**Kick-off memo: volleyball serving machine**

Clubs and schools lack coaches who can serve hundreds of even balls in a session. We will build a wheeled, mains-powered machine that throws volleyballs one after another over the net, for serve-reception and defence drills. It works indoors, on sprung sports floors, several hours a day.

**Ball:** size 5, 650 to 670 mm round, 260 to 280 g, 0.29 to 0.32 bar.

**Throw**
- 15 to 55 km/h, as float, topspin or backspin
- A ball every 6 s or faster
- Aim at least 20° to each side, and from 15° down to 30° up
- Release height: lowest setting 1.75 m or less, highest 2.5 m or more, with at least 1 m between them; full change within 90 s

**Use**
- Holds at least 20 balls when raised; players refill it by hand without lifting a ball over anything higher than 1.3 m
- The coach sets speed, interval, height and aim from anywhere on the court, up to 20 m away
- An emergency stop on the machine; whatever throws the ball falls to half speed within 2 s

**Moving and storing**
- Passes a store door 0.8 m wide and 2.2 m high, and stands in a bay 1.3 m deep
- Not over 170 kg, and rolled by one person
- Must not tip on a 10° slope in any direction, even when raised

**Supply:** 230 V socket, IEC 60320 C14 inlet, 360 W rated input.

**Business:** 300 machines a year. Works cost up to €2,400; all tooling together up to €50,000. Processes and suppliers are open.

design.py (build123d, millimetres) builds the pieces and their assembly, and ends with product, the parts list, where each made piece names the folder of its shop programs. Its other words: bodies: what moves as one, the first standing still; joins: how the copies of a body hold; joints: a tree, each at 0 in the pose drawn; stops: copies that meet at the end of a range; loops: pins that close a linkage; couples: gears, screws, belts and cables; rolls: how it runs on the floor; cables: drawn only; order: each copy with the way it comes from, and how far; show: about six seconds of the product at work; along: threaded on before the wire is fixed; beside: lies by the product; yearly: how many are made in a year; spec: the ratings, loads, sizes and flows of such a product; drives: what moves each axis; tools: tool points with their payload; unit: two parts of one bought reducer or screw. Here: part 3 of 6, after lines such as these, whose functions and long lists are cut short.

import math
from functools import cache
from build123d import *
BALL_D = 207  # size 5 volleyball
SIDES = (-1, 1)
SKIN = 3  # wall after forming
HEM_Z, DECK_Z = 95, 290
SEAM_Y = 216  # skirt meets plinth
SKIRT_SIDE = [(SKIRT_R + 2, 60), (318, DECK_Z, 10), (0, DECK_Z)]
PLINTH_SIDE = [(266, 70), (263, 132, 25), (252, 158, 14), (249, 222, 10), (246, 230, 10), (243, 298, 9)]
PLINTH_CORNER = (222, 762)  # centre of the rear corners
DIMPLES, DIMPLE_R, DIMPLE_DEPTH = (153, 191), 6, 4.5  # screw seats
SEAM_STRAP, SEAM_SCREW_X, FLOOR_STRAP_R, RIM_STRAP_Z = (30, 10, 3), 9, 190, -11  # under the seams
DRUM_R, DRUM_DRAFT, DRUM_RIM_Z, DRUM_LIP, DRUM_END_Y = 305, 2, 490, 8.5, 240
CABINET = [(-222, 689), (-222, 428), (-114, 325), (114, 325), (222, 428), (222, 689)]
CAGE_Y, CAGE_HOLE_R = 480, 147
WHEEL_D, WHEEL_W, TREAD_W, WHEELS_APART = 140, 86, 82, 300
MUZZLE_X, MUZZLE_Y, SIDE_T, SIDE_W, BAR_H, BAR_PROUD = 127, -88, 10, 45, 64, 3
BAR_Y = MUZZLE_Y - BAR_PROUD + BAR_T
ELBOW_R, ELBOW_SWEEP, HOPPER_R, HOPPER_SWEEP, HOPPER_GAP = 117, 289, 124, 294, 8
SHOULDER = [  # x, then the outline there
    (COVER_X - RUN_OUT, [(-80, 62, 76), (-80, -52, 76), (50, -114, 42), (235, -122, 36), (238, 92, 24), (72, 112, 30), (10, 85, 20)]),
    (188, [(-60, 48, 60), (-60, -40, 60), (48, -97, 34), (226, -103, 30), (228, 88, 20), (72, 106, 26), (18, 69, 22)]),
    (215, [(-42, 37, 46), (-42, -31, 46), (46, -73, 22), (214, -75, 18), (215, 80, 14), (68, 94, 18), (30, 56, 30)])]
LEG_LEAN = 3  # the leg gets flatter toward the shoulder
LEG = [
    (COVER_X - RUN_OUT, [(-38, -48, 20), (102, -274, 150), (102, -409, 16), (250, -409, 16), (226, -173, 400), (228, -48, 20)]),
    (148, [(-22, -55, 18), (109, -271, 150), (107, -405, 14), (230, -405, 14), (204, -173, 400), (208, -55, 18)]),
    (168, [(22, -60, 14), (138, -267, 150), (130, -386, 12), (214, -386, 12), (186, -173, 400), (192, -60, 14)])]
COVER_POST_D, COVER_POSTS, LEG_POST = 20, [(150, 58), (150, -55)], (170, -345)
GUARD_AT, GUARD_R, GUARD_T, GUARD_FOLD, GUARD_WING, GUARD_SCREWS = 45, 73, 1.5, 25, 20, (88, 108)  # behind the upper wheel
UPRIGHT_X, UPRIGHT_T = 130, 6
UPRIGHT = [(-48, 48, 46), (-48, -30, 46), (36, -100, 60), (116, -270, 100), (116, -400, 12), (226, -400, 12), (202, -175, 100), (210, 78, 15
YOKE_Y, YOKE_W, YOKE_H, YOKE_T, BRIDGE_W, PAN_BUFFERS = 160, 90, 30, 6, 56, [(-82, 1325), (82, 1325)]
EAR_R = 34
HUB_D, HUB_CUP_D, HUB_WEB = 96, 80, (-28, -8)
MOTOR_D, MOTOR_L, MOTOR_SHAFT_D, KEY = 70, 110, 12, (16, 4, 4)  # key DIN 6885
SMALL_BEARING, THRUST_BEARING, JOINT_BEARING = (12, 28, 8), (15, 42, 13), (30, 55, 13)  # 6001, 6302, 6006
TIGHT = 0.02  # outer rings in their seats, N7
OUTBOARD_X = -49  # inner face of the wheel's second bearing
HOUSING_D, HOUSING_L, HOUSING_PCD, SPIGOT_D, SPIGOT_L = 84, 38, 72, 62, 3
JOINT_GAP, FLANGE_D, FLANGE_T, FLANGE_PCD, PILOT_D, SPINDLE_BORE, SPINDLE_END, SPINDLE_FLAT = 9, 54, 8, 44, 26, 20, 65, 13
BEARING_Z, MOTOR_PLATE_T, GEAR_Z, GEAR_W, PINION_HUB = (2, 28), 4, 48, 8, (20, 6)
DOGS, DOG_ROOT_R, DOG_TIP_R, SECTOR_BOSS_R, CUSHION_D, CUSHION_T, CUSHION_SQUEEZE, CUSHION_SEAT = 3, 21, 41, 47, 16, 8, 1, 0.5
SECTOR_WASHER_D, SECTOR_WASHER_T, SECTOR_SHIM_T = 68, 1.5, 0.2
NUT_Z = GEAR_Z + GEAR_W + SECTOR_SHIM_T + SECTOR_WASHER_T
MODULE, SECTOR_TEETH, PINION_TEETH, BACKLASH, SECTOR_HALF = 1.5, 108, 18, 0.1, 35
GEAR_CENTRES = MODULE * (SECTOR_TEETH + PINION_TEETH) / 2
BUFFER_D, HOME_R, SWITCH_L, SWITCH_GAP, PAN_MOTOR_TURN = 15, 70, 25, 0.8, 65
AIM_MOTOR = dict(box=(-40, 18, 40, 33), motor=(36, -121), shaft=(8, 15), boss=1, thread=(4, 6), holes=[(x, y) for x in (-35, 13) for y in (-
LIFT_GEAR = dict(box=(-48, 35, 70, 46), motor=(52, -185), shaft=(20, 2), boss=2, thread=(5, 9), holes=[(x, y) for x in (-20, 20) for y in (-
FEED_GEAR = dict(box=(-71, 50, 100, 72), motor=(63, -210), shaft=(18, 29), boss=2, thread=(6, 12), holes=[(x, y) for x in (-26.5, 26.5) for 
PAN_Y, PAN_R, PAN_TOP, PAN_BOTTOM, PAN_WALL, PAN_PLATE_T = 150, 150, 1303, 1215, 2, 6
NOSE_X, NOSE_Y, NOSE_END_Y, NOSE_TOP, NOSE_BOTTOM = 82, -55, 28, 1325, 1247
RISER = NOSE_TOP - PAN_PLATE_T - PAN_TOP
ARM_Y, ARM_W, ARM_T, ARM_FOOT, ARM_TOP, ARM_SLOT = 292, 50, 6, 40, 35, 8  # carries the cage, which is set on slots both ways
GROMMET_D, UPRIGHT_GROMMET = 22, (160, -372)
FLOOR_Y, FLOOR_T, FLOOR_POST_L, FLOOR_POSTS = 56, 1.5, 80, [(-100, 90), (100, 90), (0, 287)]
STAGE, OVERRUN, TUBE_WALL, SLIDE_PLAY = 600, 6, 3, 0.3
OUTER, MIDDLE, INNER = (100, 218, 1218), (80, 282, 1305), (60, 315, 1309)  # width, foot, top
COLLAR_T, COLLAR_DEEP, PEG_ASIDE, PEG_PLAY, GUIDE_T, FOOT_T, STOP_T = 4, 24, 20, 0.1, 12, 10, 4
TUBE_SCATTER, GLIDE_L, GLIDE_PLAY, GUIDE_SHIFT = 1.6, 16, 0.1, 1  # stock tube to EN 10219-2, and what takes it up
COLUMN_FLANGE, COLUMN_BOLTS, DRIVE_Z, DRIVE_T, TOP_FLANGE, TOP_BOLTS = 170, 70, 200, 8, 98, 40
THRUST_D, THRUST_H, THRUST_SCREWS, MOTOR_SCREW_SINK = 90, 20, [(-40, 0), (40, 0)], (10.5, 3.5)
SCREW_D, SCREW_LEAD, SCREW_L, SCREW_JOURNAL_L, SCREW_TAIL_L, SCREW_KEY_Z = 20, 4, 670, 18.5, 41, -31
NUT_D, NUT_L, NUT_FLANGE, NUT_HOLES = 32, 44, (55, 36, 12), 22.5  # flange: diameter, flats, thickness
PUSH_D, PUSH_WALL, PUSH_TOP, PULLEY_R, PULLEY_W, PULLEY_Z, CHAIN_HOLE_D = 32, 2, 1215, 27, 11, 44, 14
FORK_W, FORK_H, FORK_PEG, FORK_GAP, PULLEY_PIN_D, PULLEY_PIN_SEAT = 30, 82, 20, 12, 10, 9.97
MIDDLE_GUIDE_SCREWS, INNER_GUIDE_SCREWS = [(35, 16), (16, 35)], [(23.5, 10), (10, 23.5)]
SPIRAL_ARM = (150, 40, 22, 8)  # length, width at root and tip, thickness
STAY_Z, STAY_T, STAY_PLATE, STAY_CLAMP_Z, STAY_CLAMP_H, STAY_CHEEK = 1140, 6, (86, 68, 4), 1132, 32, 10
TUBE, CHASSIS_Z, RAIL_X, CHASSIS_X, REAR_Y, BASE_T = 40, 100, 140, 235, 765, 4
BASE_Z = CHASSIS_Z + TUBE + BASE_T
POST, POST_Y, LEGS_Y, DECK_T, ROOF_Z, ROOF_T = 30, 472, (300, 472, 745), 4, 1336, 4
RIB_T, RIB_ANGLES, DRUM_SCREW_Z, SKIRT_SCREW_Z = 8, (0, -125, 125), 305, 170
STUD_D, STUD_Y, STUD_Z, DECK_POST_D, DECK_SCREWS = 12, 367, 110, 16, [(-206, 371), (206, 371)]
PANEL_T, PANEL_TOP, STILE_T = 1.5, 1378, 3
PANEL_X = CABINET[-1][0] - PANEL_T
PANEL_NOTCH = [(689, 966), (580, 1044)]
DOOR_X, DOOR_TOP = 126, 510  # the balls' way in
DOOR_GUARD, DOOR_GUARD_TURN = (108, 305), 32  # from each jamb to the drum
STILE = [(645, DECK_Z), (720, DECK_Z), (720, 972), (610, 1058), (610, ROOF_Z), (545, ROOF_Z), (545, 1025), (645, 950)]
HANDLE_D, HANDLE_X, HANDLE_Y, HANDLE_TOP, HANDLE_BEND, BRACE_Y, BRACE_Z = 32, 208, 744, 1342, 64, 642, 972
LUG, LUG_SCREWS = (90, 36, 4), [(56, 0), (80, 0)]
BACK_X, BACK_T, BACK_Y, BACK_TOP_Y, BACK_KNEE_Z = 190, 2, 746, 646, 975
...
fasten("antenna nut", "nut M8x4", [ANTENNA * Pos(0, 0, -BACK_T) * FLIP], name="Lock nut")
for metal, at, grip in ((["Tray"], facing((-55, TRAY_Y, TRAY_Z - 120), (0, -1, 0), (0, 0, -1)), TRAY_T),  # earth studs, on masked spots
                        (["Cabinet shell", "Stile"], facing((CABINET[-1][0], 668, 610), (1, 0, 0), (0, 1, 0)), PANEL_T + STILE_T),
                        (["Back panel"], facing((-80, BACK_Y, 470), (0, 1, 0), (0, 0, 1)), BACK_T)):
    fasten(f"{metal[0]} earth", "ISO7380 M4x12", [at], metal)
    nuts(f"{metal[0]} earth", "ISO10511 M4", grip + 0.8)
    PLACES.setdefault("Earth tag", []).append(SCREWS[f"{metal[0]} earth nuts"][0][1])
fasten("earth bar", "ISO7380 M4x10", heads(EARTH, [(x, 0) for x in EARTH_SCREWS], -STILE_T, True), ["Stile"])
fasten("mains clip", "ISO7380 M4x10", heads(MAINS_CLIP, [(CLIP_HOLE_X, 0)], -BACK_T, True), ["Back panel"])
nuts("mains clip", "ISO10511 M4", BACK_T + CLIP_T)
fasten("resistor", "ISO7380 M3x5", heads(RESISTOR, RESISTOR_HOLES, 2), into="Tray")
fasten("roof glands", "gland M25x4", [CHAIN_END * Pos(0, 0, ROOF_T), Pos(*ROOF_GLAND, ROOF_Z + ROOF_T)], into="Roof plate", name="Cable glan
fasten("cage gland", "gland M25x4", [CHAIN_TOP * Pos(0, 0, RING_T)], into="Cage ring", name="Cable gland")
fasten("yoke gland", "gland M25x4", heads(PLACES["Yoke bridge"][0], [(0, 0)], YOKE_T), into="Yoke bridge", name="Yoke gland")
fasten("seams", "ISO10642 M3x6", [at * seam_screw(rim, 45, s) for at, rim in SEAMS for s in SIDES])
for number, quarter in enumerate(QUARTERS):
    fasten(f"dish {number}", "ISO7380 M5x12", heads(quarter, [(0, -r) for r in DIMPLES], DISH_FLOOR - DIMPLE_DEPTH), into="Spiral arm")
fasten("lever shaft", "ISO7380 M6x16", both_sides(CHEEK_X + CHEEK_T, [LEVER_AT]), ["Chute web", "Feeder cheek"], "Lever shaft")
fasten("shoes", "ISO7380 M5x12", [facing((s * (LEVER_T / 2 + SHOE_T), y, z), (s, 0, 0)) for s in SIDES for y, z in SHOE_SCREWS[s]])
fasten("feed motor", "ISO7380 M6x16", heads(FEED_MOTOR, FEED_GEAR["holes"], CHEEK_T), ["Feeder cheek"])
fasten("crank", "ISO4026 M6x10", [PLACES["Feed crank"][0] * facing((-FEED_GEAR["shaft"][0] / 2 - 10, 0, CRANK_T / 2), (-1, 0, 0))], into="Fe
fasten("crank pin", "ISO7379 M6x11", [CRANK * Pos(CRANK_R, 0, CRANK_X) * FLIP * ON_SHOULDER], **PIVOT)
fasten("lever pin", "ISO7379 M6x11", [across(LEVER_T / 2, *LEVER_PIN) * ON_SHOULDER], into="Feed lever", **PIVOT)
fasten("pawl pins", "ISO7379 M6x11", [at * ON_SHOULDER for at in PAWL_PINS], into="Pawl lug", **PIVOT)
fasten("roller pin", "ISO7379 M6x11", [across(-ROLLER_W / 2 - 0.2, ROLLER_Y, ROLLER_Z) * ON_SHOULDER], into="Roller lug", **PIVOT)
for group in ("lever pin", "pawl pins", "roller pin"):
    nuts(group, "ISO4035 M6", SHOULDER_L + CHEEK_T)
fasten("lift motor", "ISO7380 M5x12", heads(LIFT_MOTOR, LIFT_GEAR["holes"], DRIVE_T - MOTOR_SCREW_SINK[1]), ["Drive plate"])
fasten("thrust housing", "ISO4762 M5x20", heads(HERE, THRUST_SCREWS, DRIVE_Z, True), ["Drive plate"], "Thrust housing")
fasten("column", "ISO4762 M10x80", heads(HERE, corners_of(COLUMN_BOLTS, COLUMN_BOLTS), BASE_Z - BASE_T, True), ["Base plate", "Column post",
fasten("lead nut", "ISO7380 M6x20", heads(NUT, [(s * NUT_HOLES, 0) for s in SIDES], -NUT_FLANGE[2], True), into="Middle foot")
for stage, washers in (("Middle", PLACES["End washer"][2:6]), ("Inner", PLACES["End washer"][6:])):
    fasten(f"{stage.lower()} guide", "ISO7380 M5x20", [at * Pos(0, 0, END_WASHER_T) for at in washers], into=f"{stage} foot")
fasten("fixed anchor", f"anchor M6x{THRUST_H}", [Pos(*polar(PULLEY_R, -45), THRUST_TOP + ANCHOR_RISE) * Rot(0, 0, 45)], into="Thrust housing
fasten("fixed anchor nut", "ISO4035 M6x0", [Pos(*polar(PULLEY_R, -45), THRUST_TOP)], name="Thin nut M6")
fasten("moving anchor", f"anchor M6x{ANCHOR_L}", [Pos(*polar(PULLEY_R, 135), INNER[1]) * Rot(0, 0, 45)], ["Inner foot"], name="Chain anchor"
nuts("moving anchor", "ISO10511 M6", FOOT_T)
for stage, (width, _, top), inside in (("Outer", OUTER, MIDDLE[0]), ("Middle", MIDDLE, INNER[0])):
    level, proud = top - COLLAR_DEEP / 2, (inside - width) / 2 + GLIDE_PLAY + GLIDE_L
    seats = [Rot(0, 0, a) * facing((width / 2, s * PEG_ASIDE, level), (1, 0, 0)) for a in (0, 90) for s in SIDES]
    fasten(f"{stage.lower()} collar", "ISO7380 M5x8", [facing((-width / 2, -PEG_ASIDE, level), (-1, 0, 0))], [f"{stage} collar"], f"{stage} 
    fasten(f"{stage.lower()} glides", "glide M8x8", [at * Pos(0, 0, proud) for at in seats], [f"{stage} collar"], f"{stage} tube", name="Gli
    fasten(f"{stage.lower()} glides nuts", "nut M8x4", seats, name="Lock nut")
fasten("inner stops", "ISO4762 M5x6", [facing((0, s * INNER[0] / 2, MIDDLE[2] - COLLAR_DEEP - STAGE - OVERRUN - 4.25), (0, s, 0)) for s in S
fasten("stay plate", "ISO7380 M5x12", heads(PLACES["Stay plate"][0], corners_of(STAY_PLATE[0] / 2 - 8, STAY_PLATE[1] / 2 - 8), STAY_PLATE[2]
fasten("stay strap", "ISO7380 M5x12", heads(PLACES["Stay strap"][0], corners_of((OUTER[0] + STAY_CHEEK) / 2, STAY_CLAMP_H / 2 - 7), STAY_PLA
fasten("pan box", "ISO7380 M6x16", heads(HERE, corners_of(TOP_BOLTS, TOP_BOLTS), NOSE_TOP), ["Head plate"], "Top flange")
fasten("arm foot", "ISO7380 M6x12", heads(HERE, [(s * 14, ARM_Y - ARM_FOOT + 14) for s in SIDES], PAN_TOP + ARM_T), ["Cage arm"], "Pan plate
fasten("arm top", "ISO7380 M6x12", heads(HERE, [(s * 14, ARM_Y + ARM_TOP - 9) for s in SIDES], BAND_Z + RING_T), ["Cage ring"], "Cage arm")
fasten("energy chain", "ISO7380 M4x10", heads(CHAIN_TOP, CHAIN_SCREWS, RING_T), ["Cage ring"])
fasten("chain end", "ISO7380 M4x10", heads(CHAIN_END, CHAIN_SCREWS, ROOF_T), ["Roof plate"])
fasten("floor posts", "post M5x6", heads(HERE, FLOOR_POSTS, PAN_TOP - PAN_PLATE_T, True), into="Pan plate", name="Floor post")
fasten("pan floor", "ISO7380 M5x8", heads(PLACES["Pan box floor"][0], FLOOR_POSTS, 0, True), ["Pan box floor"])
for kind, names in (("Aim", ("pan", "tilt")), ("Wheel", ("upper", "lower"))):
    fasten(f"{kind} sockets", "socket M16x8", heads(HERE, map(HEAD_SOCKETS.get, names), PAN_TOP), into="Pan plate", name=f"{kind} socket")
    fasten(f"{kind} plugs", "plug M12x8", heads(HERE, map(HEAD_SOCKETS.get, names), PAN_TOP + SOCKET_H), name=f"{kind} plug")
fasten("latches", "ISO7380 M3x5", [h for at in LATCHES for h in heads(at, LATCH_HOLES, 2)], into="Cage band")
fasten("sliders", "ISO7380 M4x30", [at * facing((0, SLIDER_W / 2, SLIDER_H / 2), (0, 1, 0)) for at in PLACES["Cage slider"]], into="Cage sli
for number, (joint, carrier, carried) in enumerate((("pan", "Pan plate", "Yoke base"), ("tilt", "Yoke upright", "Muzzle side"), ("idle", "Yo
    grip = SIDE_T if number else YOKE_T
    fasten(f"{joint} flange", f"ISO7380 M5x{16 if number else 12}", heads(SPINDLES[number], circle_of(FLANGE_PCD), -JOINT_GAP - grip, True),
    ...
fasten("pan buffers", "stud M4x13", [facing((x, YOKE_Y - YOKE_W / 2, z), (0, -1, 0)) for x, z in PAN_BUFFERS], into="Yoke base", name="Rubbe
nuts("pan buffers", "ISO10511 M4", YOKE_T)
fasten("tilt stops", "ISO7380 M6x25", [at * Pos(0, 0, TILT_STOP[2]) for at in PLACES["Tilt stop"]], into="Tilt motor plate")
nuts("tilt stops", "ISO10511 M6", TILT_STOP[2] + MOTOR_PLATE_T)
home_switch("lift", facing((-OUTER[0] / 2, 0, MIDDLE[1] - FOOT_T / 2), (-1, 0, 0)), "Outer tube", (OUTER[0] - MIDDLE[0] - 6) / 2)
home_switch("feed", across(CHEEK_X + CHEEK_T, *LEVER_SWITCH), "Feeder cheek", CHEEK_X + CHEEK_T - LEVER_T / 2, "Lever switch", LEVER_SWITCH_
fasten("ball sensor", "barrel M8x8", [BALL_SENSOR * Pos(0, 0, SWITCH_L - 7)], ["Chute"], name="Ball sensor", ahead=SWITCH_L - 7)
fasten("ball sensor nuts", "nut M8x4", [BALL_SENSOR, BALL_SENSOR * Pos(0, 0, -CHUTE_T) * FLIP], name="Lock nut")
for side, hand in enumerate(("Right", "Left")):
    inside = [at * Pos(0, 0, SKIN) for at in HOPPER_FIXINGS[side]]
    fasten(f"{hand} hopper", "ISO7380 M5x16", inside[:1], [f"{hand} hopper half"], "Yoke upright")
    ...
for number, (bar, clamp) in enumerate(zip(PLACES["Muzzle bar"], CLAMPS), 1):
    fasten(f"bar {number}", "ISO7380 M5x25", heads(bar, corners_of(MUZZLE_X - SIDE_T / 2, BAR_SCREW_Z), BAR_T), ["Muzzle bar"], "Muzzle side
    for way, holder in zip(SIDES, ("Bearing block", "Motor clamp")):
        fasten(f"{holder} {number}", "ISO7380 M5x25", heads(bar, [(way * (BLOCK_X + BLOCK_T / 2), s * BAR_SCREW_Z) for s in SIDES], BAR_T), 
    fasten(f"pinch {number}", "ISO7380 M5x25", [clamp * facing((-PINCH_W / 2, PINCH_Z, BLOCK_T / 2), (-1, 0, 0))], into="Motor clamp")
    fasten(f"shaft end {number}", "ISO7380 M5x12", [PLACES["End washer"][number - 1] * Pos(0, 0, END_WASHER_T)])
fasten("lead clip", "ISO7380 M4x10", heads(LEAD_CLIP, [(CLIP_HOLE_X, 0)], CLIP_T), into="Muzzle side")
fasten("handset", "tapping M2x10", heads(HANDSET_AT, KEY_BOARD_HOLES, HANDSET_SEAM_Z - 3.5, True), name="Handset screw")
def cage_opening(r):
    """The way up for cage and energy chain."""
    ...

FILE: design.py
def plinth_stud(name, length):
    """Square to the plinth's wall, so its welded end is mitred."""
    (r0, z0), (r1, z1, _) = PLINTH_SIDE[:2]
    lean = math.degrees(math.atan2(r0 - r1, z1 - z0))
    with BuildPart() as stud:
        rod(STUD_D, 0, length + 5)
        split(bisect_by=Plane((0, 0, length / cos(lean)), z_dir=(0, -sin(lean), cos(lean))), keep=Keep.BOTTOM)
        screw_holes(name)
    return stud.part


def make_side_stud():
    return plinth_stud("Side stud", PLACES["Side stud"][1].position.X - RAIL_X - TUBE / 2)


def make_rear_stud():
    return plinth_stud("Rear stud", PLACES["Rear stud"][0].position.Y - REAR_Y - TUBE / 2)


COLUMN_POST = [(28, 0, DRIVE_Z - BASE_Z)]


def make_column_post():
    with BuildPart() as post:
        turned(COLUMN_POST)
        screw_holes("Column post")
    return post.part


def make_drum_rib():
    drum, skirt = (inset(side, SKIN, False) for side in ([(DRUM_R, DECK_Z), (DRUM_R - tan(DRUM_DRAFT), DECK_Z + 1)], [c[:2] for c in SKIRT_SIDE[:2]]))
    on = lambda side, z: (side[0][0] + (side[1][0] - side[0][0]) * (z - side[0][1]) / (side[1][1] - side[0][1]), z)
    with BuildPart() as rib:
        extrude(outline([(240, BASE_Z), (300, BASE_Z), on(skirt, SKIRT_SCREW_Z - 10), on(skirt, SKIRT_SCREW_Z + 10), (285, 195, 10), (285, 275, 10),
                         on(drum, DRUM_SCREW_Z - 10), on(drum, DRUM_SCREW_Z + 10), (266, DRUM_SCREW_Z + 10, 8)]), RIB_T)
        screw_holes("Drum rib")
    return rib.part


def make_deck():
    with BuildPart() as deck:
        block(-CHASSIS_X, CHASSIS_X, SEAM_Y + 8, PLINTH_CORNER[1] + 13, 0, DECK_T, 12)
        rod(2 * DRUM_R + 8, 0, DECK_T, Mode.SUBTRACT)
        extrude(outline(mirrored([(DOOR_X, 200), (DOOR_X, 360, 10), (187, 420, 10), (187, 600, 10), (DOOR_X, 650, 10), (DOOR_X, BACK_Y - 6, 10)])), DECK_T, mode=Mode.SUBTRACT)
        screw_holes("Deck")
    return deck.part


def make_deck_leg():
    with BuildPart() as leg:
        box_tube(POST, 2, DECK_Z - DECK_T - BASE_Z)
    return leg.part


def make_deck_post():
    with BuildPart() as post:
        rod(DECK_POST_D, 0, DECK_Z - DECK_T - BASE_Z)
        screw_holes("Deck post")
    return post.part


def make_cabinet_post():
    with BuildPart() as post:
        box_tube(POST, 2, ROOF_Z - DECK_Z)
        screw_holes("Cabinet post")
    return post.part


def make_stile():
    with BuildPart() as stile:
        extrude(outline(STILE), STILE_T)
        screw_holes("Stile", 1)
    return stile.part


def make_roof_plate():
    back, tab = BACK_TOP_Y - BACK_T, (POST_Y + 28, POST_Y + 68)
    with BuildPart() as roof:
        extrude(outline(mirrored([(113, 328), (PANEL_X, 431), (PANEL_X, STILE[4][0]), (BACK_X, STILE[4][0], 4), (BACK_X, back - 15)])), ROOF_T)
        extrude(outline(strip([(back, -32), (back, ROOF_T, 2 * ROOF_T), (back - 15, ROOF_T)], ROOF_T), Plane.YZ), BACK_X, both=True)
        for side in SIDES:  # tabs for the cap, with their reliefs
            block(*sorted((side * (PANEL_X - 14), side * (PANEL_X + 10))), tab[0] - 5, tab[1] + 5, 0, ROOF_T, mode=Mode.SUBTRACT)
            lip = strip([(PANEL_X - 14, 0), (PANEL_X, 0, 2 * ROOF_T), (PANEL_X, PANEL_TOP - ROOF_Z)], ROOF_T)
            extrude(outline([(side * c[0], *c[1:]) for c in lip], Plane.XZ.offset(-tab[1])), tab[1] - tab[0])
        extrude(cage_opening(ROD_R + ROD_D / 2), ROOF_T, dir=(0, 0, 1), mode=Mode.SUBTRACT)
        screw_holes("Roof plate")
    return roof.part


def guide_ring():
    rod(2 * GUIDE_RING_R, 0, RING_T)
    block(POST - PANEL_X, PANEL_X - POST, -12, 12, 0, RING_T)


def fan(r, start, end, z0, z1):
    """Cuts a sector away."""
    with Locations(Pos(0, 0, z0) * Rot(0, 0, start)):
        Cylinder(r, z1 - z0, end - start, align=None, mode=Mode.SUBTRACT)


def make_guide_ring():
    with BuildPart() as ring:
        guide_ring()
        holes([(0, 0)], 2 * ROD_R + ROD_D)
    return ring.part


def make_tube_seat():
    with BuildPart() as seat:
        guide_ring()
        holes([(0, 0)], 2 * (BORE_R + BORE_WALL))
        for side in (0, 180):  # rails, sliders and pawls pass
            fan(ROD_R + ROD_D / 2, side - 45, side + 45, 0, RING_T)
    return seat.part


def make_ball_tube():
    """Keeps the stack nearly straight; the cage slides over it. Its seam lies on its own +x, which points to the back."""
    far = 2 * BORE_R
    with BuildPart() as tube:
        revolve(outline(oblong(BORE_R, BORE_R + BORE_WALL, BORE_FOOT, BORE_TOP), Plane.XZ), Axis.Z, 359.8)
        fan(far, -50, 50, BORE_FOOT, BORE_MOUTH)  # over the back stop
        fan(far, 90, 270, BORE_FOOT, BORE_MOUTH)  # the balls' way in
        for side in (90, 270):  # slots for the pawls
            fan(far, side - 4, side + 4, BORE_FOOT, BORE_SLOT_TOP)
    return tube.part

def make_tube_prong():
    with BuildPart() as prong:
        extrude(outline([(BORE_WALL, -PRONG_LAP), (4, -PRONG_LAP), (RAIL, RIB_RAMP - PRONG_LAP), (RAIL, PRONG_L - RIB_RAMP, 30), (RAIL - 4, PRONG_L, 2), (4, PRONG_L, 2),
                         (BORE_WALL, PRONG_L - RIB_RAMP, 30)]), CAGE_RIB_T / 2, both=True)
    return prong.part


def straight(d, length):
    with BuildPart() as wire:
        rod(d, 0, length)
    return wire.part


def guide_rod(length):
    """Its top is cut aslant, to lead the hoops in."""
    with BuildPart() as wire:
        rod(ROD_D, 0, length + 1)
        split(bisect_by=Plane((ROD_D / 2, 0, length), z_dir=(-sin(ROD_LEAD_IN), 0, cos(ROD_LEAD_IN))), keep=Keep.BOTTOM)
    return wire.part


def make_long_guide_rod():
    return guide_rod(ROD_TOP - BASE_Z)


def make_short_guide_rod():
    return guide_rod(ROD_TOP - ROOF_Z)


def rolled_band(r, thickness, height):
    revolve(outline(oblong(r - thickness, r, 0, height), Plane.XZ), Axis.Z, 359.8)


def make_guide_band():
    with BuildPart() as band:
        rolled_band(ROD_R + ROD_D / 2 + GUIDE_BAND_T, GUIDE_BAND_T, BAND_H - 4)
    return band.part


# ---------------------------------------------------------------- cabinet

def make_cabinet_shell():
    (y0, z0), (y1, z1) = PANEL_NOTCH
    with BuildPart() as shell:
        extrude(outline(strip([CABINET[0], *[(*c, 2 * PANEL_T) for c in CABINET[1:-1]], CABINET[-1]], PANEL_T), Plane.XY.offset(DECK_Z)), PANEL_TOP - DECK_Z)
        extrude(outline([(y0, z0), (y0, PANEL_TOP), (y1, PANEL_TOP), (y1, z1, 10)], Plane.YZ), CHASSIS_X, both=True, mode=Mode.SUBTRACT)
        extrude(outline(mirrored([polar(30, SLANT - 90, JAMB), polar(30, SLANT + 90, JAMB)]), Plane.XY.offset(DECK_Z)), DOOR_TOP - DECK_Z, mode=Mode.SUBTRACT)
        screw_holes("Cabinet shell", 0.6)
    return shell.part


def make_door_guard():  # keeps hands out of the gap between drum and feeder
    with BuildPart() as guard:
        block(0, DOOR_GUARD[0], 0, DOOR_GUARD[1], -PANEL_T / 2, PANEL_T / 2, 3)
    return guard.part


def make_back_panel():
    knee = BACK_KNEE_Z + BACK_Y - BACK_TOP_Y
    with BuildPart() as panel:
        side = [(BACK_Y + 22, DECK_Z + BACK_T), (BACK_Y, DECK_Z + BACK_T, BACK_T), (BACK_Y, BACK_KNEE_Z, 2 * BACK_T), (BACK_TOP_Y, knee, BACK_T), (BACK_TOP_Y, ROOF_Z)]
        extrude(outline(strip(side, BACK_T), Plane.YZ), BACK_X, both=True)
        for x in (-BACK_X, BACK_X):  # room for the handles' feet
            block(x - 58, x + 58, BACK_Y - 10, BACK_Y + 30, DECK_Z, DECK_Z + 14, mode=Mode.SUBTRACT)
        extrude(outline(oblong(-13.75, 13.75, -23.75, 23.75, 1), Plane(INLET)), -BACK_T, mode=Mode.SUBTRACT)  # IEC 60320 C14 inlet with switch
        with Locations(STOP):
            Hole(11.15, 2 * BACK_T)  # IEC 60947-5-1 button
        with BuildSketch(Plane.XZ.offset(-BACK_Y)) as vents:
            with Locations((0, TRAY_Z + 100)), GridLocations(90, 14, 4, 5):
                SlotOverall(70, 4)
        extrude(vents.sketch, BACK_T, mode=Mode.SUBTRACT)
        screw_holes("Back panel", 0.5)
    return panel.part


HANDLE = [(0, DECK_Z + LUG[2] - HANDLE_TOP), (0, 0, HANDLE_BEND), (STILE[4][0] + 2 - HANDLE_Y, 0)]
BRACE_ANGLE = 40
NOTCH_D = HANDLE_D + 1  # hole saw
NOTCHES = [facing((BRACE_Y - HANDLE_Y, 0.5, 0), (1, 0, 0)), facing((0.5, BRACE_Z - HANDLE_TOP + 15, 0), (0, -1, 0))]
BRACE = [(BRACE_Y - HANDLE_Y, -6), (BRACE_Y - HANDLE_Y, BRACE_Z - HANDLE_TOP + (HANDLE_Y - BRACE_Y) * tan(BRACE_ANGLE), HANDLE_BEND), polar(4, 180 - BRACE_ANGLE, (0, BRACE_Z - HANDLE_TOP))]


def make_handle():
    with BuildPart() as handle:
        bent(line_of(HANDLE), HANDLE_D, 2)
    return handle.part


def make_handle_brace():
    with BuildPart() as brace:
        bent(line_of(BRACE), HANDLE_D, 2)
        with Locations(*NOTCHES):
            Cylinder(NOTCH_D / 2, 2 * HANDLE_D, mode=Mode.SUBTRACT)
    return brace.part


def make_handle_lug():
    with BuildPart() as lug:
        block(0, LUG[0], -LUG[1] / 2, LUG[1] / 2, 0, LUG[2], 4)
        screw_holes("Handle lug", 0.4)
    return lug.part


def make_tray():
    x = PANEL_X - STILE_T
    with BuildPart() as tray:
        extrude(outline(strip([(-x, 62), (-x, 0, 2 * TRAY_T), (x, 0, 2 * TRAY_T), (x, 62)], TRAY_T)), TRAY_H / 2, both=True)
        with Locations(*[PLACES["Tray"][0].inverse() * at for at in PLACES["Standoff"]]):
            Hole(2.05, 2 * TRAY_T)
        screw_holes("Tray")
    return tray.part


def make_controller_board():
    with BuildPart() as board:
        block(-BOARD[0] / 2, BOARD[0] / 2, -BOARD[1] / 2, BOARD[1] / 2, 0, BOARD[2])
        holes(BOARD_HOLES, 3.5)
        holes([MAIN_FUSE], FUSE_PEG_D)
        for name, pegs in SOCKET_PEGS.items():
            with Locations(SOCKETS[name]):
                holes(pegs, SOCKET_PEG_D)
    return board.part


# ---------------------------------------------------------------- feeder
# A crank rocks the lever. Its nose lifts one ball past the pawls, which then carry the stack; its apron holds the next ball back.
# At full height the crank needs up to 20 Nm with a ball friction of 0.5, and 30 Nm with tacky balls at 0.7; its motor is rated 35.

def make_chute():
    along = lambda y: (y - CHUTE_Y) / cos(CHUTE_FALL)
    end = along(BACK_STOP_Y)
    fence = strip([(CHUTE_X - 6, -CHUTE_T), (CHUTE_X + CHUTE_T, -CHUTE_T, 2 * CHUTE_T), (CHUTE_X + CHUTE_T, FENCE_H)], CHUTE_T)
    with BuildPart() as chute:
        edge = CHUTE_X - 6
        extrude(outline([(-edge, 0), (150, 0, 10), (200, along(165), 10), (160, along(235), 10), (edge, along(270)), (edge, along(385)), (75, along(430)), (75, end - 10),
                         (-75, end - 10), (-75, along(430)), (-edge, along(385))]), -CHUTE_T)
        extrude(outline(fence, Plane.XZ.offset(-along(375))), along(375) - along(280))
        extrude(outline([(-c[0], *c[1:]) for c in fence], Plane.XZ.offset(-along(375))), along(375))
        extrude(outline(strip([polar(290, 90 + CHUTE_FALL, (end, 0)), (end, 0, CHUTE_T), (end - 10, 0)], CHUTE_T), Plane.YZ), 75, both=True)  # back stop
        block(-CHUTE_SLOT, CHUTE_SLOT, along(396), end + 10, -CHUTE_T, 1, mode=Mode.SUBTRACT)
        with Locations(Pos(0, end, 0) * Rot(CHUTE_FALL, 0, 0)):
            Box(2 * CHUTE_SLOT, 20, 2 * 255, mode=Mode.SUBTRACT)
        screw_holes("Chute", -0.5)
    return chute.part


def make_ball_guide():
    """Holds the waiting ball down and leads the rising one into the tube."""
    over, back = lambda y, r: (y, CHUTE_Z + HEADROOM - (y - CHUTE_Y) * tan(CHUTE_FALL), r), CAGE_Y - BORE_R - BORE_WALL
    with BuildPart() as guide:
        extrude(outline([(214, SEAT_Z - 4), over(250, 30), over(back - 12, 6), (back, BORE_MOUTH - 2), (back, SEAT_Z), (214, SEAT_Z)]), CHEEK_T)
    return guide.part


def chute_web(tower):
    under = lambda y: (y, CHUTE_Z - CHUTE_T / cos(CHUTE_FALL) - (y - CHUTE_Y) * tan(CHUTE_FALL))
    extrude(outline([(130, BASE_Z), (BACK_Y - 9, BASE_Z), *tower, (BACK_Y - 106, BASE_Z + 30, 15), (575, BASE_Z + 30), under(570), under(130)]), CHEEK_T)
    extrude(outline([(155, BASE_Z + 22, 8), (400, BASE_Z + 22, 8), (400, under(400)[1] - 22, 8), (155, under(155)[1] - 22, 8)]), CHEEK_T, mode=Mode.SUBTRACT)


def make_chute_web():
    with BuildPart() as web:
        chute_web([(BACK_Y - 9, LEVER_AT[1] + 20, 15), (LEVER_AT[0] - 25, LEVER_AT[1] + 20, 15)])
        screw_holes("Chute web")
    return web.part


def make_feeder_cheek():
    with BuildPart() as cheek:
        chute_web([(BACK_Y - 9, CRANK_AT[1] + 66, 20), (BACK_Y - 106, CRANK_AT[1] + 66, 20)])
        holes([CRANK_AT], FEED_GEAR["shaft"][0] + 8)
        screw_holes("Feeder cheek")
    return cheek.part


def lever_head(less):
    """The round nose, and the apron that runs down from it about the lever's shaft."""
    reach, way = math.dist(NOSE_AT, LEVER_AT), math.degrees(math.atan2(NOSE_AT[1] - LEVER_AT[1], NOSE_AT[0] - LEVER_AT[0]))
    r = NOSE_R - less
    with BuildSketch() as head:
        with BuildLine():
            apron = CenterArc(LEVER_AT, reach + r, way, APRON - less / 3)
            nose = ThreePointArc(apron @ 0, polar(r, way - 90, NOSE_AT), polar(r, way - 210, NOSE_AT))
            Polyline(apron @ 1, polar(reach + r - 25, way + APRON - less / 3, LEVER_AT), nose @ 1)
        make_face()
    return head.sketch


def make_feed_lever():
    y, z = LEVER_AT
    with BuildPart() as lever:
        extrude(outline([(465, 148), (600, 175, 60), (y + 22, z - 24, 20), (y + 22, z + 24, 20), (LEVER_PIN[0] - 12, LEVER_PIN[1] + 12, 12), (570, 205, 40), (454, 188)]), LEVER_T)
        extrude(lever_head(4), LEVER_T, dir=(0, 0, 1))
        holes([LEVER_AT], LEVER_HUB[0][0][0] + 0.2)
        holes(SHOE_SCREWS[-1] + SHOE_SCREWS[1], 5)  # M5
        screw_holes("Feed lever")
    return lever.part


def make_lever_shoe():
    with BuildPart() as shoe:
        extrude(lever_head(0), SHOE_T, dir=(0, 0, 1))
        holes(SHOE_SCREWS[-1] + SHOE_SCREWS[1], CLEARANCE[5])
    return shoe.part


LEVER_HUB = [(28, 3.3 - CHEEK_X, CHEEK_X - 3.3)], [(18, 3.3 - CHEEK_X, CHEEK_X - 3.3)]


def make_lever_hub():
    with BuildPart() as hub:
        turned(*LEVER_HUB)
    return hub.part


def make_lever_shaft():
    with BuildPart() as shaft:
        rod(LEVER_SHAFT_D, -CHEEK_X, CHEEK_X)
        screw_holes("Lever shaft")
    return shaft.part


def crank_blank():
    with BuildPart() as blank:
        with BuildSketch():
            SlotCenterPoint((CRANK_R / 2, 0), (CRANK_R, 0), 28)
            Circle(CRANK_HUB_D / 2)
        extrude(amount=CRANK_T)
        holes([(0, 0)], FEED_GEAR["shaft"][0])  # H7
        holes([(CRANK_R, 0)], 6)  # M6
        screw_holes("Feed crank")
    return blank.part


def make_feed_crank():
    with BuildPart() as crank:
        add(crank_blank())
        block(0, CRANK_KEYWAY_TO, -CRANK_KEY[1] / 2, CRANK_KEY[1] / 2, 0, CRANK_T, mode=Mode.SUBTRACT)
    return crank.part


def make_feed_link():
    with BuildPart() as link:
        extrude(outline(oblong(-11, LINK_L + 11, -11, 11, 11)), LINK_T)
        holes([(0, 0), (LINK_L, 0)], 12)
    return link.part


def make_pawl():
    tip = (PAWL_TIP_X - PAWL_X, STACK_Z - PAWL_Z - math.sqrt((BALL_D / 2 + PAWL_TIP_R) ** 2 - PAWL_TIP_X ** 2))
    way, hub = math.degrees(math.atan2(tip[1], tip[0])), PAWL_SLOT_R + 11
    spread = math.degrees(math.acos((hub - PAWL_TIP_R) / math.hypot(*tip)))
    with BuildPart() as pawl:
        with BuildSketch():
            with BuildLine():
                nose = CenterArc(tip, PAWL_TIP_R, way - spread, 2 * spread)
                heel = CenterArc((0, 0), hub, way + spread, 360 - 2 * spread)
                Line(nose @ 1, heel @ 0)
                Line(heel @ 1, nose @ 0)
            make_face()
            SlotArc(Edge.make_three_point_arc(*[polar(PAWL_SLOT_R, a) for a in (0.5, PAWL_SWING / 2, PAWL_SWING - 0.5)]), SHOULDER_D + 0.4, mode=Mode.SUBTRACT)  # both stops
            Circle(SHOULDER_D / 2 + 0.15, mode=Mode.SUBTRACT)
        extrude(amount=SHOE_T / 2, both=True)
    return pawl.part


def make_pawl_lug():
    with BuildPart() as lug:
        extrude(outline([(-10, -18, 8), (PANEL_X - POST - PAWL_X, -18), (PANEL_X - POST - PAWL_X, 18), (-10, 18, 8)]), CHEEK_T / 2, both=True)
        screw_holes("Pawl lug")
    return lug.part


# ---------------------------------------------------------------- column
# The screw lifts the middle tube; a leaf chain over the pulley on its push tube lifts the inner tube as far again
# Both stages, screw and thrust housing are built on the bench as one cartridge, which two screws hold in the outer tube. The moving anchor is lowered on its chain
# and nutted under the inner foot; the chain's other end goes through the fork and drops to the fixed anchor, which stands in the open there and takes up 5 each way.

def column_tube(name, width, foot, top):
    with BuildPart() as tube:
        box_tube(width, TUBE_WALL, top - foot)
        screw_holes(name)
    return tube.part


def make_outer_tube():
    return column_tube("Outer tube", *OUTER)


def make_middle_tube():
    return column_tube("Middle tube", *MIDDLE)


def make_inner_tube():
    return column_tube("Inner tube", *INNER)


def collar(name, outside, inside):
    """The inner tube runs on its walls at -x and +y; the other two leave room for the tubes' scatter, which the glide screws take up."""
    shift = TUBE_SCATTER / 2 - GLIDE_PLAY
    spigot, opening = (outside - TUBE_SCATTER) / 2 - TUBE_WALL, (inside + TUBE_SCATTER) / 2
    with BuildPart() as ring:
        square(outside + 4, -COLLAR_T, 0, 2 * TUBE_WALL)
        block(-shift - spigot, spigot - shift, shift - spigot, shift + spigot, 0, COLLAR_DEEP, 2 * TUBE_WALL)
        block(shift - opening, shift + opening, -shift - opening, opening - shift, -COLLAR_T, COLLAR_DEEP, 2 * TUBE_WALL - 0.5, Mode.SUBTRACT)
        for at, d, *_ in holes_in(name):
            with Locations(at):
                Hole((d + PEG_PLAY) / 2, 12)
    return ring.part


def make_outer_collar():
    return collar("Outer collar", OUTER[0], MIDDLE[0])


def make_middle_collar():
    return collar("Middle collar", MIDDLE[0], INNER[0])


def make_column_flange():
    with BuildPart() as flange:
        square(COLUMN_FLANGE, 0, FOOT_T, 15)
        square(OUTER[0] - 2 * TUBE_WALL, 0, FOOT_T, TUBE_WALL, Mode.SUBTRACT)
        screw_holes("Column flange")
    return flange.part


def drive_blank():
    with BuildPart() as blank:
        square(COLUMN_FLANGE, 0, DRIVE_T, 15)
        holes([(0, 0)], THRUST_BEARING[1] - 6)  # the thrust bearing's outer ring stands on its rim
        screw_holes("Drive plate")
    return blank.part


def make_drive_plate():
    with BuildPart() as plate:
        add(drive_blank())
        with Locations(*LIFT_GEAR["holes"]):
            rod(MOTOR_SCREW_SINK[0], DRIVE_T - MOTOR_SCREW_SINK[1], DRIVE_T, Mode.SUBTRACT)
    return plate.part


THRUST_HOUSING = [(THRUST_D, 0, THRUST_H)], [(THRUST_BEARING[1] - TIGHT, 0, THRUST_BEARING[2]), (36, THRUST_BEARING[2], THRUST_BEARING[2] + 2), (SCREW_D + 3, THRUST_BEARING[2] + 2, THRUST_H)]


def make_thrust_housing():
    with BuildPart() as housing:
        turned(*THRUST_HOUSING)
        screw_holes("Thrust housing")
    return housing.part


def make_middle_foot():
    with BuildPart() as foot:
        square(MIDDLE[0] + 6, 0, FOOT_T, 2 * TUBE_WALL)
        holes([(0, 0)], SCREW_D + 4)
        holes([polar(PULLEY_R, -45)], CHAIN_HOLE_D)  # the chain passes
        screw_holes("Middle foot")
    return foot.part


def make_inner_foot():
    with BuildPart() as foot:
        square(INNER[0], 0, FOOT_T, 2 * TUBE_WALL)
        holes([(0, 0)], PUSH_D + 2)
        holes([polar(PULLEY_R, -45)], CHAIN_HOLE_D)  # the chain passes
        screw_holes("Inner foot")
    return foot.part


def corner_guide(tube, clear_d, screws):
    """One of two pads in opposite corners of a tube, clear of its seam; wide holes let it be set to the bore as measured."""
    face = tube / 2 - TUBE_WALL - SLIDE_PLAY
    with BuildPart() as guide:
        extrude(outline([(2, 2), (face - 8, 2), (face, 10), (face, face, 2 * TUBE_WALL), (10, face), (2, face - 8)]), GUIDE_T)
        rod(clear_d, 0, GUIDE_T, Mode.SUBTRACT)
        holes(screws, CLEARANCE[5] + 2 * GUIDE_SHIFT)
    return guide.part


def make_middle_guide():
    return corner_guide(OUTER[0], NUT_FLANGE[0] + 4, MIDDLE_GUIDE_SCREWS)


def make_inner_guide():
    return corner_guide(MIDDLE[0], PUSH_D + 4, INNER_GUIDE_SCREWS)


def make_stop_block():
    with BuildPart() as stop:
        block(12, 32, -10, 10, 0, STOP_T, 2)
    return stop.part


def make_push_tube():
    with BuildPart() as tube:
        rod(PUSH_D, 0, PUSH_TOP - MIDDLE[1])
        holes([(0, 0)], PUSH_D - 2 * PUSH_WALL)
    return tube.part


FORK_WINDOW = oblong(-FORK_GAP / 2, FORK_GAP / 2, PULLEY_Z - PULLEY_R - 6, PULLEY_Z + PULLEY_R + 6, 5.2)  # its roof keeps the chain in the groove


def make_pulley_fork():
    with BuildPart() as fork:
        rod(PUSH_D - 2 * PUSH_WALL - 0.1, -FORK_PEG, 0)
        square(FORK_W, 0, FORK_H)
        extrude(outline(FORK_WINDOW, Plane.XZ), FORK_W, both=True, mode=Mode.SUBTRACT)
        with Locations(across(0, 0, PULLEY_Z)):
            Hole(PULLEY_PIN_SEAT / 2)
    return fork.part


CHAIN_PULLEY = [(2 * PULLEY_R + 2, -PULLEY_W / 2, PULLEY_W / 2)], [(PULLEY_PIN_D + 0.06, -PULLEY_W / 2, PULLEY_W / 2)]
CHAIN_GROOVE = (2 * PULLEY_R - 7.7, -3.8, 3.8)  # leaf chain AL322, 7.7 high and 6.8 wide


def make_chain_pulley():
    d, z0, z1 = CHAIN_GROOVE
    with BuildPart() as pulley:
        turned(*CHAIN_PULLEY)
        revolve(outline(oblong(d / 2, d, z0, z1), Plane.XZ), Axis.Z, mode=Mode.SUBTRACT)
    return pulley.part


def make_top_flange():
    with BuildPart() as flange:
        square(TOP_FLANGE, 0, FOOT_T, 8)
        square(INNER[0] - 2 * TUBE_WALL, 0, FOOT_T, TUBE_WALL, Mode.SUBTRACT)
        screw_holes("Top flange")
    return flange.part


def make_spiral_arm():
    length, root, tip, thick = SPIRAL_ARM
    side = [(0, -root / 2), (DIMPLES[0] - OUTER[0] / 2, -tip / 2), (length, -tip / 2, 9)]
    with BuildPart() as arm:
        extrude(outline(side + [(c[0], -c[1], *c[2:]) for c in side[::-1]]), -thick)
        screw_holes("Spiral arm")
    return arm.part


def make_seam_strap():
    with BuildPart() as strap:
        block(-SEAM_STRAP[0] / 2, SEAM_STRAP[0] / 2, -SEAM_STRAP[1] / 2, SEAM_STRAP[1] / 2, 0, SEAM_STRAP[2], 4)
        holes([(s * SEAM_SCREW_X, 0) for s in SIDES], 3)  # M3
    return strap.part


def stay_pad(name, width, height, thickness=STAY_PLATE[2]):
    with BuildPart() as pad:
        block(-width / 2, width / 2, -height / 2, height / 2, 0, thickness, 3)
        screw_holes(name)
    return pad.part


def make_stay_plate():
    return stay_pad("Stay plate", *STAY_PLATE[:2])


def make_stay_backing():
    return stay_pad("Stay backing", 200, STAY_PLATE[1] + 20, STAY_T)


def make_stay_strap():
    return stay_pad("Stay strap", OUTER[0] + 2 * STAY_CHEEK + 4, STAY_CLAMP_H)


def make_stay_bar():
    with BuildPart() as bar:
        extrude(outline(mirrored([(OUTER[0] / 2, OUTER[0] / 2), (OUTER[0] / 2, 80, 10), (25, 120, 30), (25, CABINET[2][1] - STAY_PLATE[2])])), STAY_T)
    return bar.part


def make_stay_cheek():
    with BuildPart() as cheek:
        block(-STAY_CHEEK / 2, STAY_CHEEK / 2, -STAY_CLAMP_H / 2, STAY_CLAMP_H / 2, 0, OUTER[0] + 18)
        screw_holes("Stay cheek")
    return cheek.part


# ---------------------------------------------------------------- pan box

PAN_FLARE = math.degrees(math.asin(PAN_R / math.hypot(NOSE_X, PAN_Y - NOSE_Y)) - math.atan2(NOSE_X, PAN_Y - NOSE_Y))


def pan_side(y, less=0):
    """The point at y on the box's straight flank, less a wall."""
    return NOSE_X + (y - NOSE_Y) * tan(PAN_FLARE) - less / cos(PAN_FLARE), y


def pan_round(less):
    """The round back of the box, from one flank to the other."""
    r = PAN_R - less
    return [polar(r, -PAN_FLARE, (0, PAN_Y)), (0, PAN_Y + r), polar(r, 180 + PAN_FLARE, (0, PAN_Y))]


def make_pan_box_nose():
    x, y = pan_side(NOSE_END_Y)
    with BuildPart() as nose:
        extrude(outline(strip([(-x, y), (-NOSE_X, NOSE_Y, 2 * PAN_WALL), (NOSE_X, NOSE_Y, 2 * PAN_WALL), (x, y)], PAN_WALL)), NOSE_TOP - NOSE_BOTTOM)
    return nose.part


def make_pan_box_wall():
    ends = [pan_side(NOSE_END_Y), polar(PAN_WALL, 180 - PAN_FLARE, pan_side(NOSE_END_Y))]
    with BuildPart() as wall:
        with BuildSketch():
            with BuildLine():
                outside, inside = ThreePointArc(*pan_round(0)), ThreePointArc(*pan_round(PAN_WALL))
                Polyline(outside @ 0, *ends, inside @ 0)
                Polyline(outside @ 1, *[(-x, y) for x, y in ends], inside @ 1)
            make_face()
        extrude(amount=PAN_TOP - PAN_BOTTOM)
    return wall.part


def make_pan_plate():
    notch = TOP_FLANGE / 2 + 4
    with BuildPart() as plate:
        with BuildSketch():
            with BuildLine():
                back = ThreePointArc(*pan_round(PAN_WALL))
                Polyline(back @ 0, *mirrored([pan_side(-30, PAN_WALL), (notch, -30), (notch, notch)]), back @ 1)
            make_face()
        extrude(amount=PAN_PLATE_T)
        holes([(0, PAN_Y)], SPIGOT_D + 0.3)
        screw_holes("Pan plate")
    return plate.part

def make_pan_box_floor():  # shuts the gears in
    less = PAN_WALL + 0.5
    x, y = pan_side(FLOOR_Y, less)[0], FLOOR_Y + 8
    with BuildPart() as floor:
        with BuildSketch():
            with BuildLine():
                back = ThreePointArc(*pan_round(less))
                Polyline(back @ 0, (x, y), (-x, y), back @ 1)
            make_face()
        extrude(amount=FLOOR_T)
        extrude(outline(strip([(FLOOR_Y, FLOOR_POST_L), (FLOOR_Y, 0, 2 * FLOOR_T), (y, 0)], FLOOR_T), Plane.YZ), x, both=True)
        screw_holes("Pan box floor", 0.5)
    return floor.part


def make_head_plate():
    with BuildPart() as plate:
        extrude(outline(mirrored([(*pan_side(NOSE_Y + PAN_WALL, PAN_WALL), 3), pan_side(NOSE_END_Y - 2, PAN_WALL), (70, 40, 10), (48, TOP_FLANGE / 2 + 21, 5)])), PAN_PLATE_T)
        screw_holes("Head plate")
    return plate.part


def make_pan_riser():
    with BuildPart() as riser:
        square(RISER, -45, 45)
    return riser.part


def make_cage_arm():
    with BuildPart() as arm:
        top = BAND_Z - PAN_TOP - ARM_T
        extrude(outline(strip([(-ARM_FOOT, 0), (ARM_T, 0, ARM_T + 8), (ARM_T, top, 8), (ARM_TOP, top)], ARM_T)), ARM_W)
        screw_holes("Cage arm")
        slots("Cage arm", 90)
    return arm.part


# ---------------------------------------------------------------- pan and tilt joints, which share their pieces

JOINT_HOUSING = ([(SPIGOT_D, -SPIGOT_L, 0), (HOUSING_D, 0, HOUSING_L), (SPIGOT_D, HOUSING_L, HOUSING_L + SPIGOT_L)],
                 [(JOINT_BEARING[1] - TIGHT, -SPIGOT_L, BEARING_Z[0] + JOINT_BEARING[2]), (50, BEARING_Z[0] + JOINT_BEARING[2], BEARING_Z[1]), (JOINT_BEARING[1] - TIGHT, BEARING_Z[1], HOUSING_L + SPIGOT_L)])
SPINDLE = ([(PILOT_D, -JOINT_GAP - SPIGOT_L, -JOINT_GAP), (FLANGE_D, -JOINT_GAP, FLANGE_T - JOINT_GAP), (36, FLANGE_T - JOINT_GAP, BEARING_Z[0]), (JOINT_BEARING[0], BEARING_Z[0], SPINDLE_END)],
           [(SPINDLE_BORE, -JOINT_GAP - SPIGOT_L, SPINDLE_END)])
SPINDLE_THREAD = (JOINT_BEARING[0], 1.5, GEAR_Z + 4)  # M30x1.5 for a KM6 nut: diameter, pitch, from


def make_joint_housing():
    with BuildPart() as housing:
        turned(*JOINT_HOUSING)
        screw_holes("Joint housing")
    return housing.part


def make_spindle():
    with BuildPart() as spindle:
        turned(*SPINDLE)
        block(SPINDLE_FLAT, FLANGE_D, -FLANGE_D, FLANGE_D, GEAR_Z - 1, SPINDLE_END, mode=Mode.SUBTRACT)  # driven by the sector
        with Locations((0, 0, FLANGE_T / 2 - JOINT_GAP)), Locations(*circle_of(FLANGE_PCD)):
            Cylinder(2.5, FLANGE_T, mode=Mode.SUBTRACT)  # M5
    return spindle.part


def sleeve(outside, bore, length):
    return [(outside, 0, length)], [(bore, 0, length)]


BEARING_SPACER = sleeve(36, JOINT_BEARING[0] + 0.2, BEARING_Z[1] - BEARING_Z[0] - JOINT_BEARING[2])
GEAR_SPACER = sleeve(36, JOINT_BEARING[0] + 0.2, GEAR_Z - SECTOR_WASHER_T - BEARING_Z[1] - JOINT_BEARING[2])
IDLE_SPACER = sleeve(36, JOINT_BEARING[0] + 0.2, NUT_Z - BEARING_Z[1] - JOINT_BEARING[2])
HUB_SLEEVE = sleeve(17, MOTOR_SHAFT_D + 0.2, HUB_WEB[0] - OUTBOARD_X)


def lathe_piece(outside, inside):
    with BuildPart() as piece:
        turned(outside, inside)
    return piece.part


def make_bearing_spacer():
    return lathe_piece(*BEARING_SPACER)


def make_gear_spacer():
    return lathe_piece(*GEAR_SPACER)


def make_idle_spacer():
    return lathe_piece(*IDLE_SPACER)


def dog(degrees, wider):
    """A wedge from the axis to beyond the dogs' tips, whose flanks lie so far outside the centres of two neighbouring cushions."""
    half, far = 90 / DOGS, 2 * SECTOR_BOSS_R
    apex = (-wider / sin(half), 0)
    return Rot(0, 0, degrees) * outline([apex, polar(far, -half, apex), polar(far, half, apex)])


def star(root_r, tip_r, side):
    """The hub's dogs (side -1) or the room between the sector's (side 1); a round seat in each flank keeps a cushion in its place."""
    seat_r = (CUSHION_D - CUSHION_SQUEEZE) / 2
    with BuildSketch() as shape:
        add([dog(360 * k / DOGS, side * (seat_r - CUSHION_SEAT)) for k in range(DOGS)])
        Circle(tip_r, mode=Mode.INTERSECT)
        Circle(root_r)
        fillet(shape.vertices(), 1)
        with Locations(*CUSHIONS):
            Circle(seat_r, mode=Mode.ADD if side > 0 else Mode.SUBTRACT)
    return shape.sketch


def sector_blank():
    with BuildPart() as blank:
        Cylinder(MODULE * (SECTOR_TEETH / 2 + 1), GEAR_W, align=UP)
        extrude(outline([(0, 0), polar(150, -SECTOR_HALF), polar(150, SECTOR_HALF)]), GEAR_W, mode=Mode.INTERSECT)
        rod(2 * SECTOR_BOSS_R, 0, GEAR_W)
        extrude(star(DOG_ROOT_R + 0.1, DOG_TIP_R + 0.1, 1), GEAR_W, mode=Mode.SUBTRACT)
    return blank.part


def make_sector_hub():
    """Its dogs centre the sector, which floats between two washers and drives them through the cushions."""
    with BuildPart() as hub:
        extrude(star(DOG_ROOT_R, DOG_TIP_R, -1), GEAR_W)
        d_hole(JOINT_BEARING[0] + 0.1, SPINDLE_FLAT + 0.05, 0, GEAR_W)
    return hub.part


def make_sector_cushion():
    """90 Shore A, squeezed between two dogs."""
    return straight(CUSHION_D, CUSHION_T)


def make_sector_washer():
    return make_ring(SECTOR_WASHER_D, JOINT_BEARING[0] + 0.3, SECTOR_WASHER_T)


def make_sector_gear():
    with BuildPart() as sector:
        extrude(gear(SECTOR_TEETH), GEAR_W)
        add(sector_blank(), mode=Mode.INTERSECT)
    return sector.part


PINION = [(PINION_HUB[0], -PINION_HUB[1], 0), (MODULE * (PINION_TEETH + 2), 0, GEAR_W + 2)]
PINION_BORE = (AIM_MOTOR["shaft"][0] + 0.1, AIM_MOTOR["shaft"][0] / 2 - 0.95)  # diameter, flat


def make_pinion():
    with BuildPart() as pinion:
        turned(PINION)
        extrude(gear(PINION_TEETH), GEAR_W + 2, both=True, mode=Mode.INTERSECT)
        d_hole(*PINION_BORE, -PINION_HUB[1], GEAR_W + 2)
        screw_holes("Pinion")
    return pinion.part


def motor_plate(name, turn):
    x0, x1, width, _ = AIM_MOTOR["box"]
    with BuildPart() as plate:
        extrude(outline([(-44, -30, 30), (10, -66, 15), (80, -50, 15), (80, 50, 15), (40, 78, 15), (0, 62, 15), (-44, 30, 30)]), MOTOR_PLATE_T)
        extrude(Pos(GEAR_CENTRES, 0) * Rot(0, 0, turn) * outline(oblong(x0 - 3, x1 + 3, -width / 2 - 3, width / 2 + 3, 6)), MOTOR_PLATE_T)
        holes([(0, 0)], SPIGOT_D + 0.2)
        holes([(GEAR_CENTRES, 0)], PINION_HUB[0] + 2)  # the play in the motor's holes sets the mesh
        screw_holes(name)
    return plate.part


def make_pan_motor_plate():
    return motor_plate("Pan motor plate", PAN_MOTOR_TURN)


def make_tilt_motor_plate():
    return motor_plate("Tilt motor plate", 180)


# ---------------------------------------------------------------- yoke

def make_yoke_base():
    y0, y1 = (YOKE_Y - PAN_Y + s * YOKE_W / 2 for s in SIDES)
    with BuildPart() as base:
        extrude(outline(strip([(y0, YOKE_H), (y0, 0, 2 * YOKE_T), (y1, 0, 2 * YOKE_T), (y1, YOKE_H)], YOKE_T), Plane.YZ), UPRIGHT_X, both=True)
        holes([(0, 0)], PILOT_D + 0.3)
        screw_holes("Yoke base")
    return base.part


def make_yoke_bridge():
    """Holds the gland over the hollow spindle; the flange's screws go in through it."""
    with BuildPart() as bridge:
        block(-BRIDGE_W / 2, BRIDGE_W / 2, *[YOKE_Y - PAN_Y + s * (YOKE_W / 2 - YOKE_T) for s in SIDES], 0, YOKE_T, 2)
        holes(circle_of(FLANGE_PCD), 11)
        screw_holes("Yoke bridge")
    return bridge.part


def make_yoke_upright():
    with BuildPart() as upright:
        extrude(outline(UPRIGHT), UPRIGHT_T)
        holes([(0, 0)], SPIGOT_D + 0.3)
        holes([UPRIGHT_GROMMET], GROMMET_D)
        screw_holes("Yoke upright")
    return upright.part


def make_wheel_guard():
    """A ball that drops from the hood glances off it into the hopper, clear of the running tread."""
    top = GUARD_R + GUARD_T
    flat, x = top * tan(GUARD_FOLD / 2), HOPPER_R - SKIN
    roof = mirrored([polar(GUARD_WING, -GUARD_FOLD, (flat, top)), (flat, top, 2 * GUARD_T)])
    ends = [(-x, GUARD_SCREWS[1] + 9), (-x, GUARD_R, 2 * GUARD_T), (x, GUARD_R, 2 * GUARD_T), (x, GUARD_SCREWS[1] + 9)]
    with BuildPart() as guard:
        extrude(outline(strip(roof, GUARD_T), Plane.YZ), x - 12, both=True)
        extrude(outline(strip(ends, GUARD_T), Plane.XZ), 10, both=True)
        screw_holes("Wheel guard")
    return guard.part


def make_cover_post():
    with BuildPart() as post:
        rod(COVER_POST_D, 0, SHOULDER[2][0] - SKIN - UPRIGHT_X - UPRIGHT_T)
        screw_holes("Cover post")
    return post.part


def make_short_cover_post():
    length = LEG[2][0] - SKIN / cos(LEG_LEAN) - LEG_POST[1] * tan(LEG_LEAN) - UPRIGHT_X - UPRIGHT_T
    with BuildPart() as post:
        rod(COVER_POST_D, 0, length + 5)
        split(bisect_by=Plane((0, 0, length), z_dir=(sin(LEG_LEAN), 0, cos(LEG_LEAN))), keep=Keep.BOTTOM)
        screw_holes("Short cover post")
    return post.part


def make_cover_stud():  # mitred to the upright's edge
    with BuildPart() as stud:
        rod(STUD_D, 0, 2 * STUD_D)
        split(bisect_by=Plane(PLACES["Cover stud"][0].inverse() * YOKE * UPRIGHT_EDGE.location))
        screw_holes("Cover stud")
    return stud.part


# ---------------------------------------------------------------- head

def make_muzzle_side():
    back, bottom, ledge = MUZZLE_Y + SIDE_W, -WHEELS_APART - BAR_H / 2, BAR_H / 2 + 0.3
    with BuildPart() as side:
        extrude(outline([(BAR_Y, bottom), (back, bottom, 4), (back, -EAR_R - 14, 15), (EAR_R, -EAR_R, EAR_R - 2), (EAR_R, BAR_H / 2, EAR_R - 2), (BAR_Y, BAR_H / 2),
                         (BAR_Y, -ledge), (MUZZLE_Y, -ledge), (MUZZLE_Y, ledge - WHEELS_APART), (BAR_Y, ledge - WHEELS_APART)]), SIDE_T)
        holes([(0, 0)], PILOT_D + 0.3)
        screw_holes("Muzzle side")
    return side.part
